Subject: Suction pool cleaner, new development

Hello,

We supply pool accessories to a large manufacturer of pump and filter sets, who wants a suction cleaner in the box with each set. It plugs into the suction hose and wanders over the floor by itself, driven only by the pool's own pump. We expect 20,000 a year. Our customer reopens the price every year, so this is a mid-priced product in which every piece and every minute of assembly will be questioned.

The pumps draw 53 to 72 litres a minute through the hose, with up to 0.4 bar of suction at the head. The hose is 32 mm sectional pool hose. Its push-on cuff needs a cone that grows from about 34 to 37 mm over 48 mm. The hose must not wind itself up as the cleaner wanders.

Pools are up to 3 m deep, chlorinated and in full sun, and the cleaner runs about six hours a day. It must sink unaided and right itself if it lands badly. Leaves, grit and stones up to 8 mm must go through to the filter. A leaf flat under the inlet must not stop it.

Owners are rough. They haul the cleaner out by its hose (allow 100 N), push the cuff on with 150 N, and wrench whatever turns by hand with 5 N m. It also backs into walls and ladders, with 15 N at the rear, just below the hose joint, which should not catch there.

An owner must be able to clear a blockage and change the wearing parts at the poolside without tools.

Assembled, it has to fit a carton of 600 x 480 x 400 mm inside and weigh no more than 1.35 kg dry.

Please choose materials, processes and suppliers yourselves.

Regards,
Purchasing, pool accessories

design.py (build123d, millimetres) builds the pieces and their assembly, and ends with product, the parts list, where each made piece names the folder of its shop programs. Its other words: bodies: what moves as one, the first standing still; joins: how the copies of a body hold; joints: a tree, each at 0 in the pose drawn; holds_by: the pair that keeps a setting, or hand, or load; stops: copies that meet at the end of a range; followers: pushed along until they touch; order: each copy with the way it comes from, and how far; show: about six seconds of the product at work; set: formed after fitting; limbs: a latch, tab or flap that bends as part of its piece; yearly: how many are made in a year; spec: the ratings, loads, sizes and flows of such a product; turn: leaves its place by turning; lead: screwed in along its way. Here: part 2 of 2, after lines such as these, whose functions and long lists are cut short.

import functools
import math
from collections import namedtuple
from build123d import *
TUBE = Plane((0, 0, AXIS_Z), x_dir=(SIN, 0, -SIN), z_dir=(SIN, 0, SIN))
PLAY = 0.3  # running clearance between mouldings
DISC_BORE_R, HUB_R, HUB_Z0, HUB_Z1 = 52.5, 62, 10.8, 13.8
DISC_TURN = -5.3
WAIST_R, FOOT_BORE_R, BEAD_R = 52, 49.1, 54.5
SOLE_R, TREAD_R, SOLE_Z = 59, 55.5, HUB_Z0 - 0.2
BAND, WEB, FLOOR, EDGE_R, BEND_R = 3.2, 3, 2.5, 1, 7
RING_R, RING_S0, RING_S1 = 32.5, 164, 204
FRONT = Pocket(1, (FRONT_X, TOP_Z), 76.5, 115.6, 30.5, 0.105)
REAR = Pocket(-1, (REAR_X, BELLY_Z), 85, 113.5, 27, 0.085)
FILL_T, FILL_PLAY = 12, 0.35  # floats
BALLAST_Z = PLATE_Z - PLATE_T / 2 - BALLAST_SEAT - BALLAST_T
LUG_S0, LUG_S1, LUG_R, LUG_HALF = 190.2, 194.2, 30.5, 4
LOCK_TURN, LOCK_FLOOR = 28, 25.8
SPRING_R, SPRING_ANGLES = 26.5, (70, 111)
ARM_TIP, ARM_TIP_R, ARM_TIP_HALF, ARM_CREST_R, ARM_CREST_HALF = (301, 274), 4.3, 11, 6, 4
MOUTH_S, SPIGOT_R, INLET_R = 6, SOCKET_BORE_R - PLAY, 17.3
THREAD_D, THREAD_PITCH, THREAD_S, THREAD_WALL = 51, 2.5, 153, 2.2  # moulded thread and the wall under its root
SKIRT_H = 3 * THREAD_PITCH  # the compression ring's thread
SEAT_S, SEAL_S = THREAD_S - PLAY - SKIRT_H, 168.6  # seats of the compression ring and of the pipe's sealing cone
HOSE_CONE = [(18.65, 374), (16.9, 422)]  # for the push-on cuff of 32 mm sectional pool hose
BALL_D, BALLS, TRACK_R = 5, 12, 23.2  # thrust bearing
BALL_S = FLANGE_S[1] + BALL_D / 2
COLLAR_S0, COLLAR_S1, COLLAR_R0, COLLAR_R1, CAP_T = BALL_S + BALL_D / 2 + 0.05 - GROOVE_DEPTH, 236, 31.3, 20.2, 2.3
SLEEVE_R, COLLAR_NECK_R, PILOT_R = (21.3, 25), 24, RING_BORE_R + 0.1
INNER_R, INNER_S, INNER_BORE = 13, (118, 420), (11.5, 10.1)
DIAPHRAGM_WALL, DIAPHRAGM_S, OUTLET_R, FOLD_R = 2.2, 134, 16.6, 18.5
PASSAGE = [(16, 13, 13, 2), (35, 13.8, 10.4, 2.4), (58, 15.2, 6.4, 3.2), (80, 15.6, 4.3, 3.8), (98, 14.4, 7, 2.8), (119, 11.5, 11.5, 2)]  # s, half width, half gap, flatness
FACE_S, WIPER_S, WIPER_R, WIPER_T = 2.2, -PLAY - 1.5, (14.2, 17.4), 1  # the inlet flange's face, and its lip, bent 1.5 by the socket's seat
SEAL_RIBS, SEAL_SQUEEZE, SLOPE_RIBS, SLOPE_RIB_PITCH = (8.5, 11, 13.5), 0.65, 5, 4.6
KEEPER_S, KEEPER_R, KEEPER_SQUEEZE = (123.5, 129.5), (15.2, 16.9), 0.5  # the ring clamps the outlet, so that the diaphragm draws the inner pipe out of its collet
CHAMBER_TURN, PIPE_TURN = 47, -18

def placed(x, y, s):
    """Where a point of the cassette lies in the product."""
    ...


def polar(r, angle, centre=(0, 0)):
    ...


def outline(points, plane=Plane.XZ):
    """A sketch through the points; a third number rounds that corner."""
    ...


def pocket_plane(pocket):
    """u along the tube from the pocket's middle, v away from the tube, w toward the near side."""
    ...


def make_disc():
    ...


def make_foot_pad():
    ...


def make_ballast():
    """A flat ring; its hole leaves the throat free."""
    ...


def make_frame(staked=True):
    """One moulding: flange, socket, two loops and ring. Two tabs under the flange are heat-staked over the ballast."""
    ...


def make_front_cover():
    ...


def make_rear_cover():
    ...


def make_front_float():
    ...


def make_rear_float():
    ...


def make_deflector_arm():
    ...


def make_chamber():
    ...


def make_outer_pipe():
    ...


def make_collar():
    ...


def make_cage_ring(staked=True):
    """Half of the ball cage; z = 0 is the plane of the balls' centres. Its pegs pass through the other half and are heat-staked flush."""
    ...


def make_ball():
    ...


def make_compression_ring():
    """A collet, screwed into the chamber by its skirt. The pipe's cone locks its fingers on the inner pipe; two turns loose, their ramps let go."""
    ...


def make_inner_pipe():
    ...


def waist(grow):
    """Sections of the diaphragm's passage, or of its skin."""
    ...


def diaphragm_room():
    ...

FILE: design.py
@functools.cache
def make_diaphragm():
    sleeve = INLET_R - 1
    with BuildPart() as diaphragm:
        add(waist(DIAPHRAGM_WALL))
        seal = [(r, s + ds) for s in SEAL_RIBS for r, ds in ((sleeve, -1), (INLET_R + SEAL_SQUEEZE, -0.3), (INLET_R + SEAL_SQUEEZE, 0.3), (sleeve, 1))]
        # the flange bears on the chamber's end, 2.1 wide; a thin lip wipes the socket's seat, so that no water enters round the spigot and the swivel stays free
        root, tip = WIPER_R
        lip = [(root, FACE_S), (tip, WIPER_S), (tip + WIPER_T, WIPER_S), (root + WIPER_T + 0.3, FACE_S)]
        revolve(outline([(0, FACE_S), *lip, (SPIGOT_R - 0.3, FACE_S, 0.8), (SPIGOT_R - 0.3, MOUTH_S), (sleeve, MOUTH_S), *seal, (sleeve, PASSAGE[0][0] - 1), (sleeve - 2, PASSAGE[0][0] + 1), (0, PASSAGE[0][0] + 1)]), Axis.Z)
        s0, (k0, k1) = INNER_S[0], KEEPER_S
        revolve(outline([(0, s0 - 5), (INNER_R, s0 - 5), (OUTLET_R, s0 - 1), (OUTLET_R, k0, 0.4), (KEEPER_R[0] + KEEPER_SQUEEZE, k0), (KEEPER_R[0] + KEEPER_SQUEEZE, k1), (OUTLET_R, k1, 0.4), (OUTLET_R, DIAPHRAGM_S - 2),
                         (KEEPER_R[0], DIAPHRAGM_S), (0, DIAPHRAGM_S)]), Axis.Z)
        # ribs on the downstream slopes keep the outlet from being sucked in
        for k in range(SLOPE_RIBS):
            x = (k - (SLOPE_RIBS - 1) / 2) * SLOPE_RIB_PITCH
            y = math.sqrt((OUTLET_R - 1.2) ** 2 - x * x)
            rib = [(3, 86), (y - 1, 96, 6), (y - 1, s0 - 2)]
            extrude(outline([(-a, s, *r) for a, s, *r in rib] + rib[::-1], Plane.YZ.offset(x)), 1, both=True)
        # a bead along each fold keeps it from splitting
        bead = [(PASSAGE[0][1] + 1.5, PASSAGE[0][0]), (FOLD_R, PASSAGE[2][0], 60), (FOLD_R, PASSAGE[3][0] + 8, 30), (INNER_R + 1.5, s0 - 2)]
        extrude(outline(bead + [(-x, s, *r) for x, s, *r in reversed(bead)]), DIAPHRAGM_WALL / 2, both=True)
        add(diaphragm_room(), mode=Mode.SUBTRACT)
    return diaphragm.part


def make_retaining_ring():
    with BuildPart() as ring:
        (r0, r1), (s0, s1) = KEEPER_R, (KEEPER_S[0] + 0.2, KEEPER_S[1] - 0.2)
        revolve(outline([(r0 + 0.2, s0), (r1 - 0.1, s0), (r1, (s0 + s1) / 2), (r1 - 0.1, s1), (r0 + 0.2, s1), (r0, (s0 + s1) / 2)]), Axis.Z)
    return ring.part


if __name__ == "__main__":
    tube = TUBE.location
    front, rear = pocket_plane(FRONT).location, pocket_plane(REAR).location
    fill = [Pos(0, 0, FLOOR / 2), Pos(0, 0, -FLOOR / 2 - FILL_T)]
    front_cover, rear_cover, front_float, rear_float, ball = make_front_cover(), make_rear_cover(), make_front_float(), make_rear_float(), make_ball()
    assembly = Compound(children=[
        Rot(0, 0, DISC_TURN) * make_disc(),  # Disc-1
        Location() * make_foot_pad(),  # Foot pad-1
        Location() * make_frame(),  # Frame-1
        Pos(0, 0, BALLAST_Z) * make_ballast(),  # Ballast-1
        *[front * side * front_float for side in fill],  # Front float
        *[rear * side * rear_float for side in fill],  # Rear float
        *[front * Rot(0, side, 0) * front_cover for side in (0, 180)],  # Front cover
        *[rear * Rot(0, side, 0) * rear_cover for side in (0, 180)],  # Rear cover
        Location() * make_deflector_arm(),  # Deflector arm-1
        tube * make_collar(),  # Collar-1
        tube * Rot(0, 0, CHAMBER_TURN) * make_chamber(),  # Chamber-1
        tube * Rot(0, 0, PIPE_TURN) * make_outer_pipe(),  # Outer pipe-1
        *[tube * Pos(0, 0, BALL_S) * Rot(side, 0, 0) * make_cage_ring() for side in (0, 180)],  # Cage ring
        *[tube * Pos(*polar(TRACK_R, k * 360 / BALLS), BALL_S) * ball for k in range(BALLS)],  # Ball
        tube * make_compression_ring(),  # Compression ring-1
        tube * make_inner_pipe(),  # Inner pipe-1
        tube * make_diaphragm(),  # Diaphragm-1
        tube * make_retaining_ring(),  # Retaining ring-1
    ])

NAVY, ORANGE = "#16294a plastic", "#e2700f plastic"
thread = lambda male, s0, s1: [{"male": male, "d": THREAD_D, "pitch": THREAD_PITCH, "from": [0, 0, s0], "to": [0, 0, s1]}]
box = lambda a, b: [list(map(min, a, b)), list(map(max, a, b))]
DETENT_X = (-8, 8.9)  # root and free end of a detent's arm
UP, DOWN = list(TUBE.z_dir), list(-TUBE.z_dir)
SIDES = ((1, [0, -1, 0]), (2, [0, 1, 0]))
BALL_COPIES = [f"Ball-{k + 1}" for k in range(BALLS)]
WALL_ROOT, WAIST_S, WAIST_GAP = PASSAGE[1][0] - 10, PASSAGE[3][0], PASSAGE[3][2]
BEAT = round(math.degrees(math.atan2(WAIST_GAP, WAIST_S - WALL_ROOT)), 1)  # each wall swings so far to shut the waist
SHUT, OPEN = {"near wall": BEAT, "far wall": BEAT}, {"near wall": 0, "far wall": 0}
product = {
    "name": "Suction pool cleaner",
    "yearly": 20000,
    # What the sun reaches is a UV-stabilised grade. The TPU is 85 Shore A, the TPE 50 Shore A, the foam closed-cell polyethylene
    # What locks or springs is ASA or PP, which bear chlorinated water; only the balls, which are merely pressed, are acetal.
    "pieces": {
        "Disc": {"folder": "disc", "material": "TPU", "finish": NAVY},
        "Foot pad": {"folder": "foot_pad", "material": "TPU", "finish": NAVY},
        "Frame": {"folder": "frame", "material": "ASA", "finish": NAVY, "set": True},
        "Ballast": {"folder": "ballast", "material": "stainless steel 316", "finish": "stainless steel"},
        "Front float": {"folder": "front_float", "material": "foam", "finish": "white foam"},
        "Rear float": {"folder": "rear_float", "material": "foam", "finish": "white foam"},
        "Front cover": {"folder": "front_cover", "material": "ASA", "finish": ORANGE},
        "Rear cover": {"folder": "rear_cover", "material": "ASA", "finish": ORANGE},
        "Deflector arm": {"folder": "deflector_arm", "material": "PP", "finish": NAVY},
        "Collar": {"folder": "collar", "material": "ASA", "finish": ORANGE},
        "Chamber": {"folder": "chamber", "material": "ASA", "finish": ORANGE, "threads": thread(False, SEAT_S, SEAL_S)},
        "Outer pipe": {"folder": "outer_pipe", "material": "ASA", "finish": NAVY, "threads": thread(True, THREAD_S, SEAL_S - PLAY)},
        "Cage ring": {"folder": "cage_ring", "material": "PP", "finish": "red plastic", "set": True},
        "Ball": {"bought": "acetal bearing ball 5 mm", "material": "acetal (POM)", "finish": "white plastic", "grams": 0.09},
        "Compression ring": {"folder": "compression_ring", "material": "PP", "finish": "white plastic", "threads": thread(True, SEAT_S, SEAT_S + SKIRT_H)},
        "Inner pipe": {"folder": "inner_pipe", "material": "PP", "finish": "white plastic"},
        "Diaphragm": {"folder": "diaphragm", "material": "TPE", "finish": "#d9e04a plastic"},
        "Retaining ring": {"folder": "retaining_ring", "material": "PP", "finish": "white plastic"},
    },
    "bodies": {
        "disc": ["Disc-1"],
        "head": ["Frame-1", "Foot pad-1", "Ballast-1", "Deflector arm-1", *[f"{piece}-{k}" for piece in ("Front float", "Rear float", "Front cover", "Rear cover") for k in (1, 2)]],
        "collar": ["Collar-1"],
        "cassette": ["Outer pipe-1", "Chamber-1", "Compression ring-1", "Inner pipe-1", "Diaphragm-1", "Retaining ring-1", "Cage ring-1", "Cage ring-2", *BALL_COPIES],
    },
    "joins": [
        # ultrasonic; the covers are drawn on their unmelted ridges, and sink by that height
        *[[f"{piece}-{k}", "Frame-1", "weld"] for piece in ("Front cover", "Rear cover") for k in (1, 2)],
        ["Deflector arm-1", "Frame-1", "snap"],
        ["Frame-1", "Ballast-1", "stake"],
        ["Foot pad-1", "Frame-1", "snap"],  # the soft rim is stretched over the flange
        ["Collar-1", "Outer pipe-1", "snap"],  # captive behind the stop, and free to turn
        ["Cage ring-2", "Cage ring-1", "stake"],
        ["Inner pipe-1", "Compression ring-1", "snap"],  # clicks in over ramps; the outer pipe's cone then clamps the fingers
        ["Inner pipe-1", "Diaphragm-1", "snap"],
        ["Retaining ring-1", "Diaphragm-1", "snap"],  # the soft outlet is folded through the ring
        ["Diaphragm-1", "Chamber-1", "press"],  # on three sealing ribs, up to its flange
    ],
    "joints": [
        {"name": "head turn", "type": "hinge", "on": "disc", "moves": "head", "at": [0, 0, (HUB_Z0 + HUB_Z1) / 2], "axis": [0, 0, 1]},
        {"name": "twist lock", "type": "hinge", "on": "head", "moves": "collar", "at": placed(0, 0, RING_S1), "axis": UP, "range": [0, LOCK_TURN], "holds_by": ["Collar-1", "Frame-1"]},
        {"name": "swivel", "type": "hinge", "on": "collar", "moves": "cassette", "at": placed(0, 0, COLLAR_S1), "axis": UP},
    ],
    "stops": [{"joint": "twist lock", "at": end, "between": ["Collar-1", "Frame-1"]} for end in (0, LOCK_TURN)],
    "limbs": [
        *[{"name": name, "of": "Diaphragm-1", "box": box((-11, side, WALL_ROOT), (11, 17 * side, WAIST_S + 1)), "at": placed(0, side * PASSAGE[1][2], WALL_ROOT), "axis": list(TUBE.x_dir * side), "range": [0, BEAT]}
          for name, side in (("near wall", -1), ("far wall", 1))],
        *[{"name": name, "of": "Collar-1", "box": box((side * DETENT_X[0], side * (SLEEVE_R[1] + 0.22), LUG_S0 - 0.1), (side * DETENT_X[1], side * LUG_R, LUG_S1 + 0.1)),
           "at": placed(side * DETENT_X[0], side * SPRING_R, LUG_S0), "axis": DOWN, "range": [0, 4]} for name, side in (("near detent", -1), ("far detent", 1))],
    ],
    "followers": [{"joint": name, "between": [name, "Frame-1"], "toward": -1} for name in ("near detent", "far detent")],
    "order": [
        {"put": ["Frame-1"]},
        *[{"put": [f"{piece}-{k}"], "from": way, "travel": 30} for k, way in SIDES for piece in ("Front float", "Rear float", "Front cover", "Rear cover")],
        {"put": ["Ballast-1"], "from": [0, 0, -1], "travel": 20},
        {"put": ["Deflector arm-1"], "from": list(TUBE.x_dir), "travel": 55},
        {"group": "thrust bearing", "steps": [
            {"put": ["Cage ring-1"]},
            {"put": BALL_COPIES, "from": UP, "travel": 10},
            {"put": ["Cage ring-2"], "from": UP, "travel": 10}]},
        {"group": "valve", "steps": [
            {"put": ["Diaphragm-1"]},
            {"put": ["Retaining ring-1"], "from": UP, "travel": 15},
            {"put": ["Inner pipe-1"], "from": UP, "travel": 20}]},
        {"group": "cassette", "steps": [
            {"put": ["Chamber-1"]},
            {"put": ["Compression ring-1"], "path": [list(TUBE.z_dir * 25), list(TUBE.z_dir * 10)], "lead": THREAD_PITCH, "at": placed(0, 0, SEAT_S)},
            {"put": ["@valve"], "from": DOWN, "travel": 425},
            {"put": ["Outer pipe-1"], "path": [list(TUBE.z_dir * 22.5), list(TUBE.z_dir * 255)], "lead": THREAD_PITCH, "at": placed(0, 0, THREAD_S)},
            {"put": ["@thrust bearing"], "from": UP, "travel": 255},
            {"put": ["Collar-1"], "from": UP, "travel": 250}]},
        {"put": ["@cassette"], "turn": {"at": placed(0, 0, 0), "axis": UP, "angle": LOCK_TURN}, "from": UP, "travel": 215},
        {"put": ["Foot pad-1"], "from": [0, 0, -1], "travel": 25},
        {"put": ["Disc-1"], "from": [0, 0, -1], "travel": 35},  # stretched over the sole into its groove
    ],
    "show": [step for k in range(1, 9) for step in (
        {"move": {**SHUT, "head turn": 25 * k - 10, "swivel": 45 * k - 20}, "seconds": 0.3},
        {"move": {**OPEN, "head turn": 25 * k, "swivel": 45 * k}, "seconds": 0.45})],
    "spec": {
        "size": [None, 420, None],
        "grams": 1350,
        # No motor, cable or board: the pool's pump draws 53 to 72 litres a minute through the hose, and that flow beats the diaphragm.
        "flows": [{"of": "water", "bar": 0.4, "in": [WAIST_R, 0, SOLE_Z / 2], "out": placed(0, 0, INNER_S[1] - 2), "open": OPEN, "bore": 8},
                  # suction reaches the chamber between the two pipes, and opens the diaphragm again
                  {"of": "water", "bar": 0.4, "in": placed(0, OUTLET_R, WAIST_S), "out": placed(0, INNER_R + 1.1, INNER_S[1] - 5), "bore": 1}],
        "loads": [{"on": "Outer pipe-1", "newtons": 100, "way": UP, "at": placed(0, 0, HOSE_CONE[0][1] + 20)},  # hauled out of the pool by its hose
                  {"on": "Outer pipe-1", "newtons": 150, "way": DOWN, "at": placed(0, 0, HOSE_CONE[0][1] + 20)},  # the hose's cuff is pushed on
                  {"joint": "twist lock", "newton_metres": 5},  # wrenched against its stop
                  {"on": "Deflector arm-1", "newtons": 15, "way": [-1, 0, 0], "at": [ARM_TIP[0], 0, ARM_TIP[1]]}],  # backed into a wall
    },
}
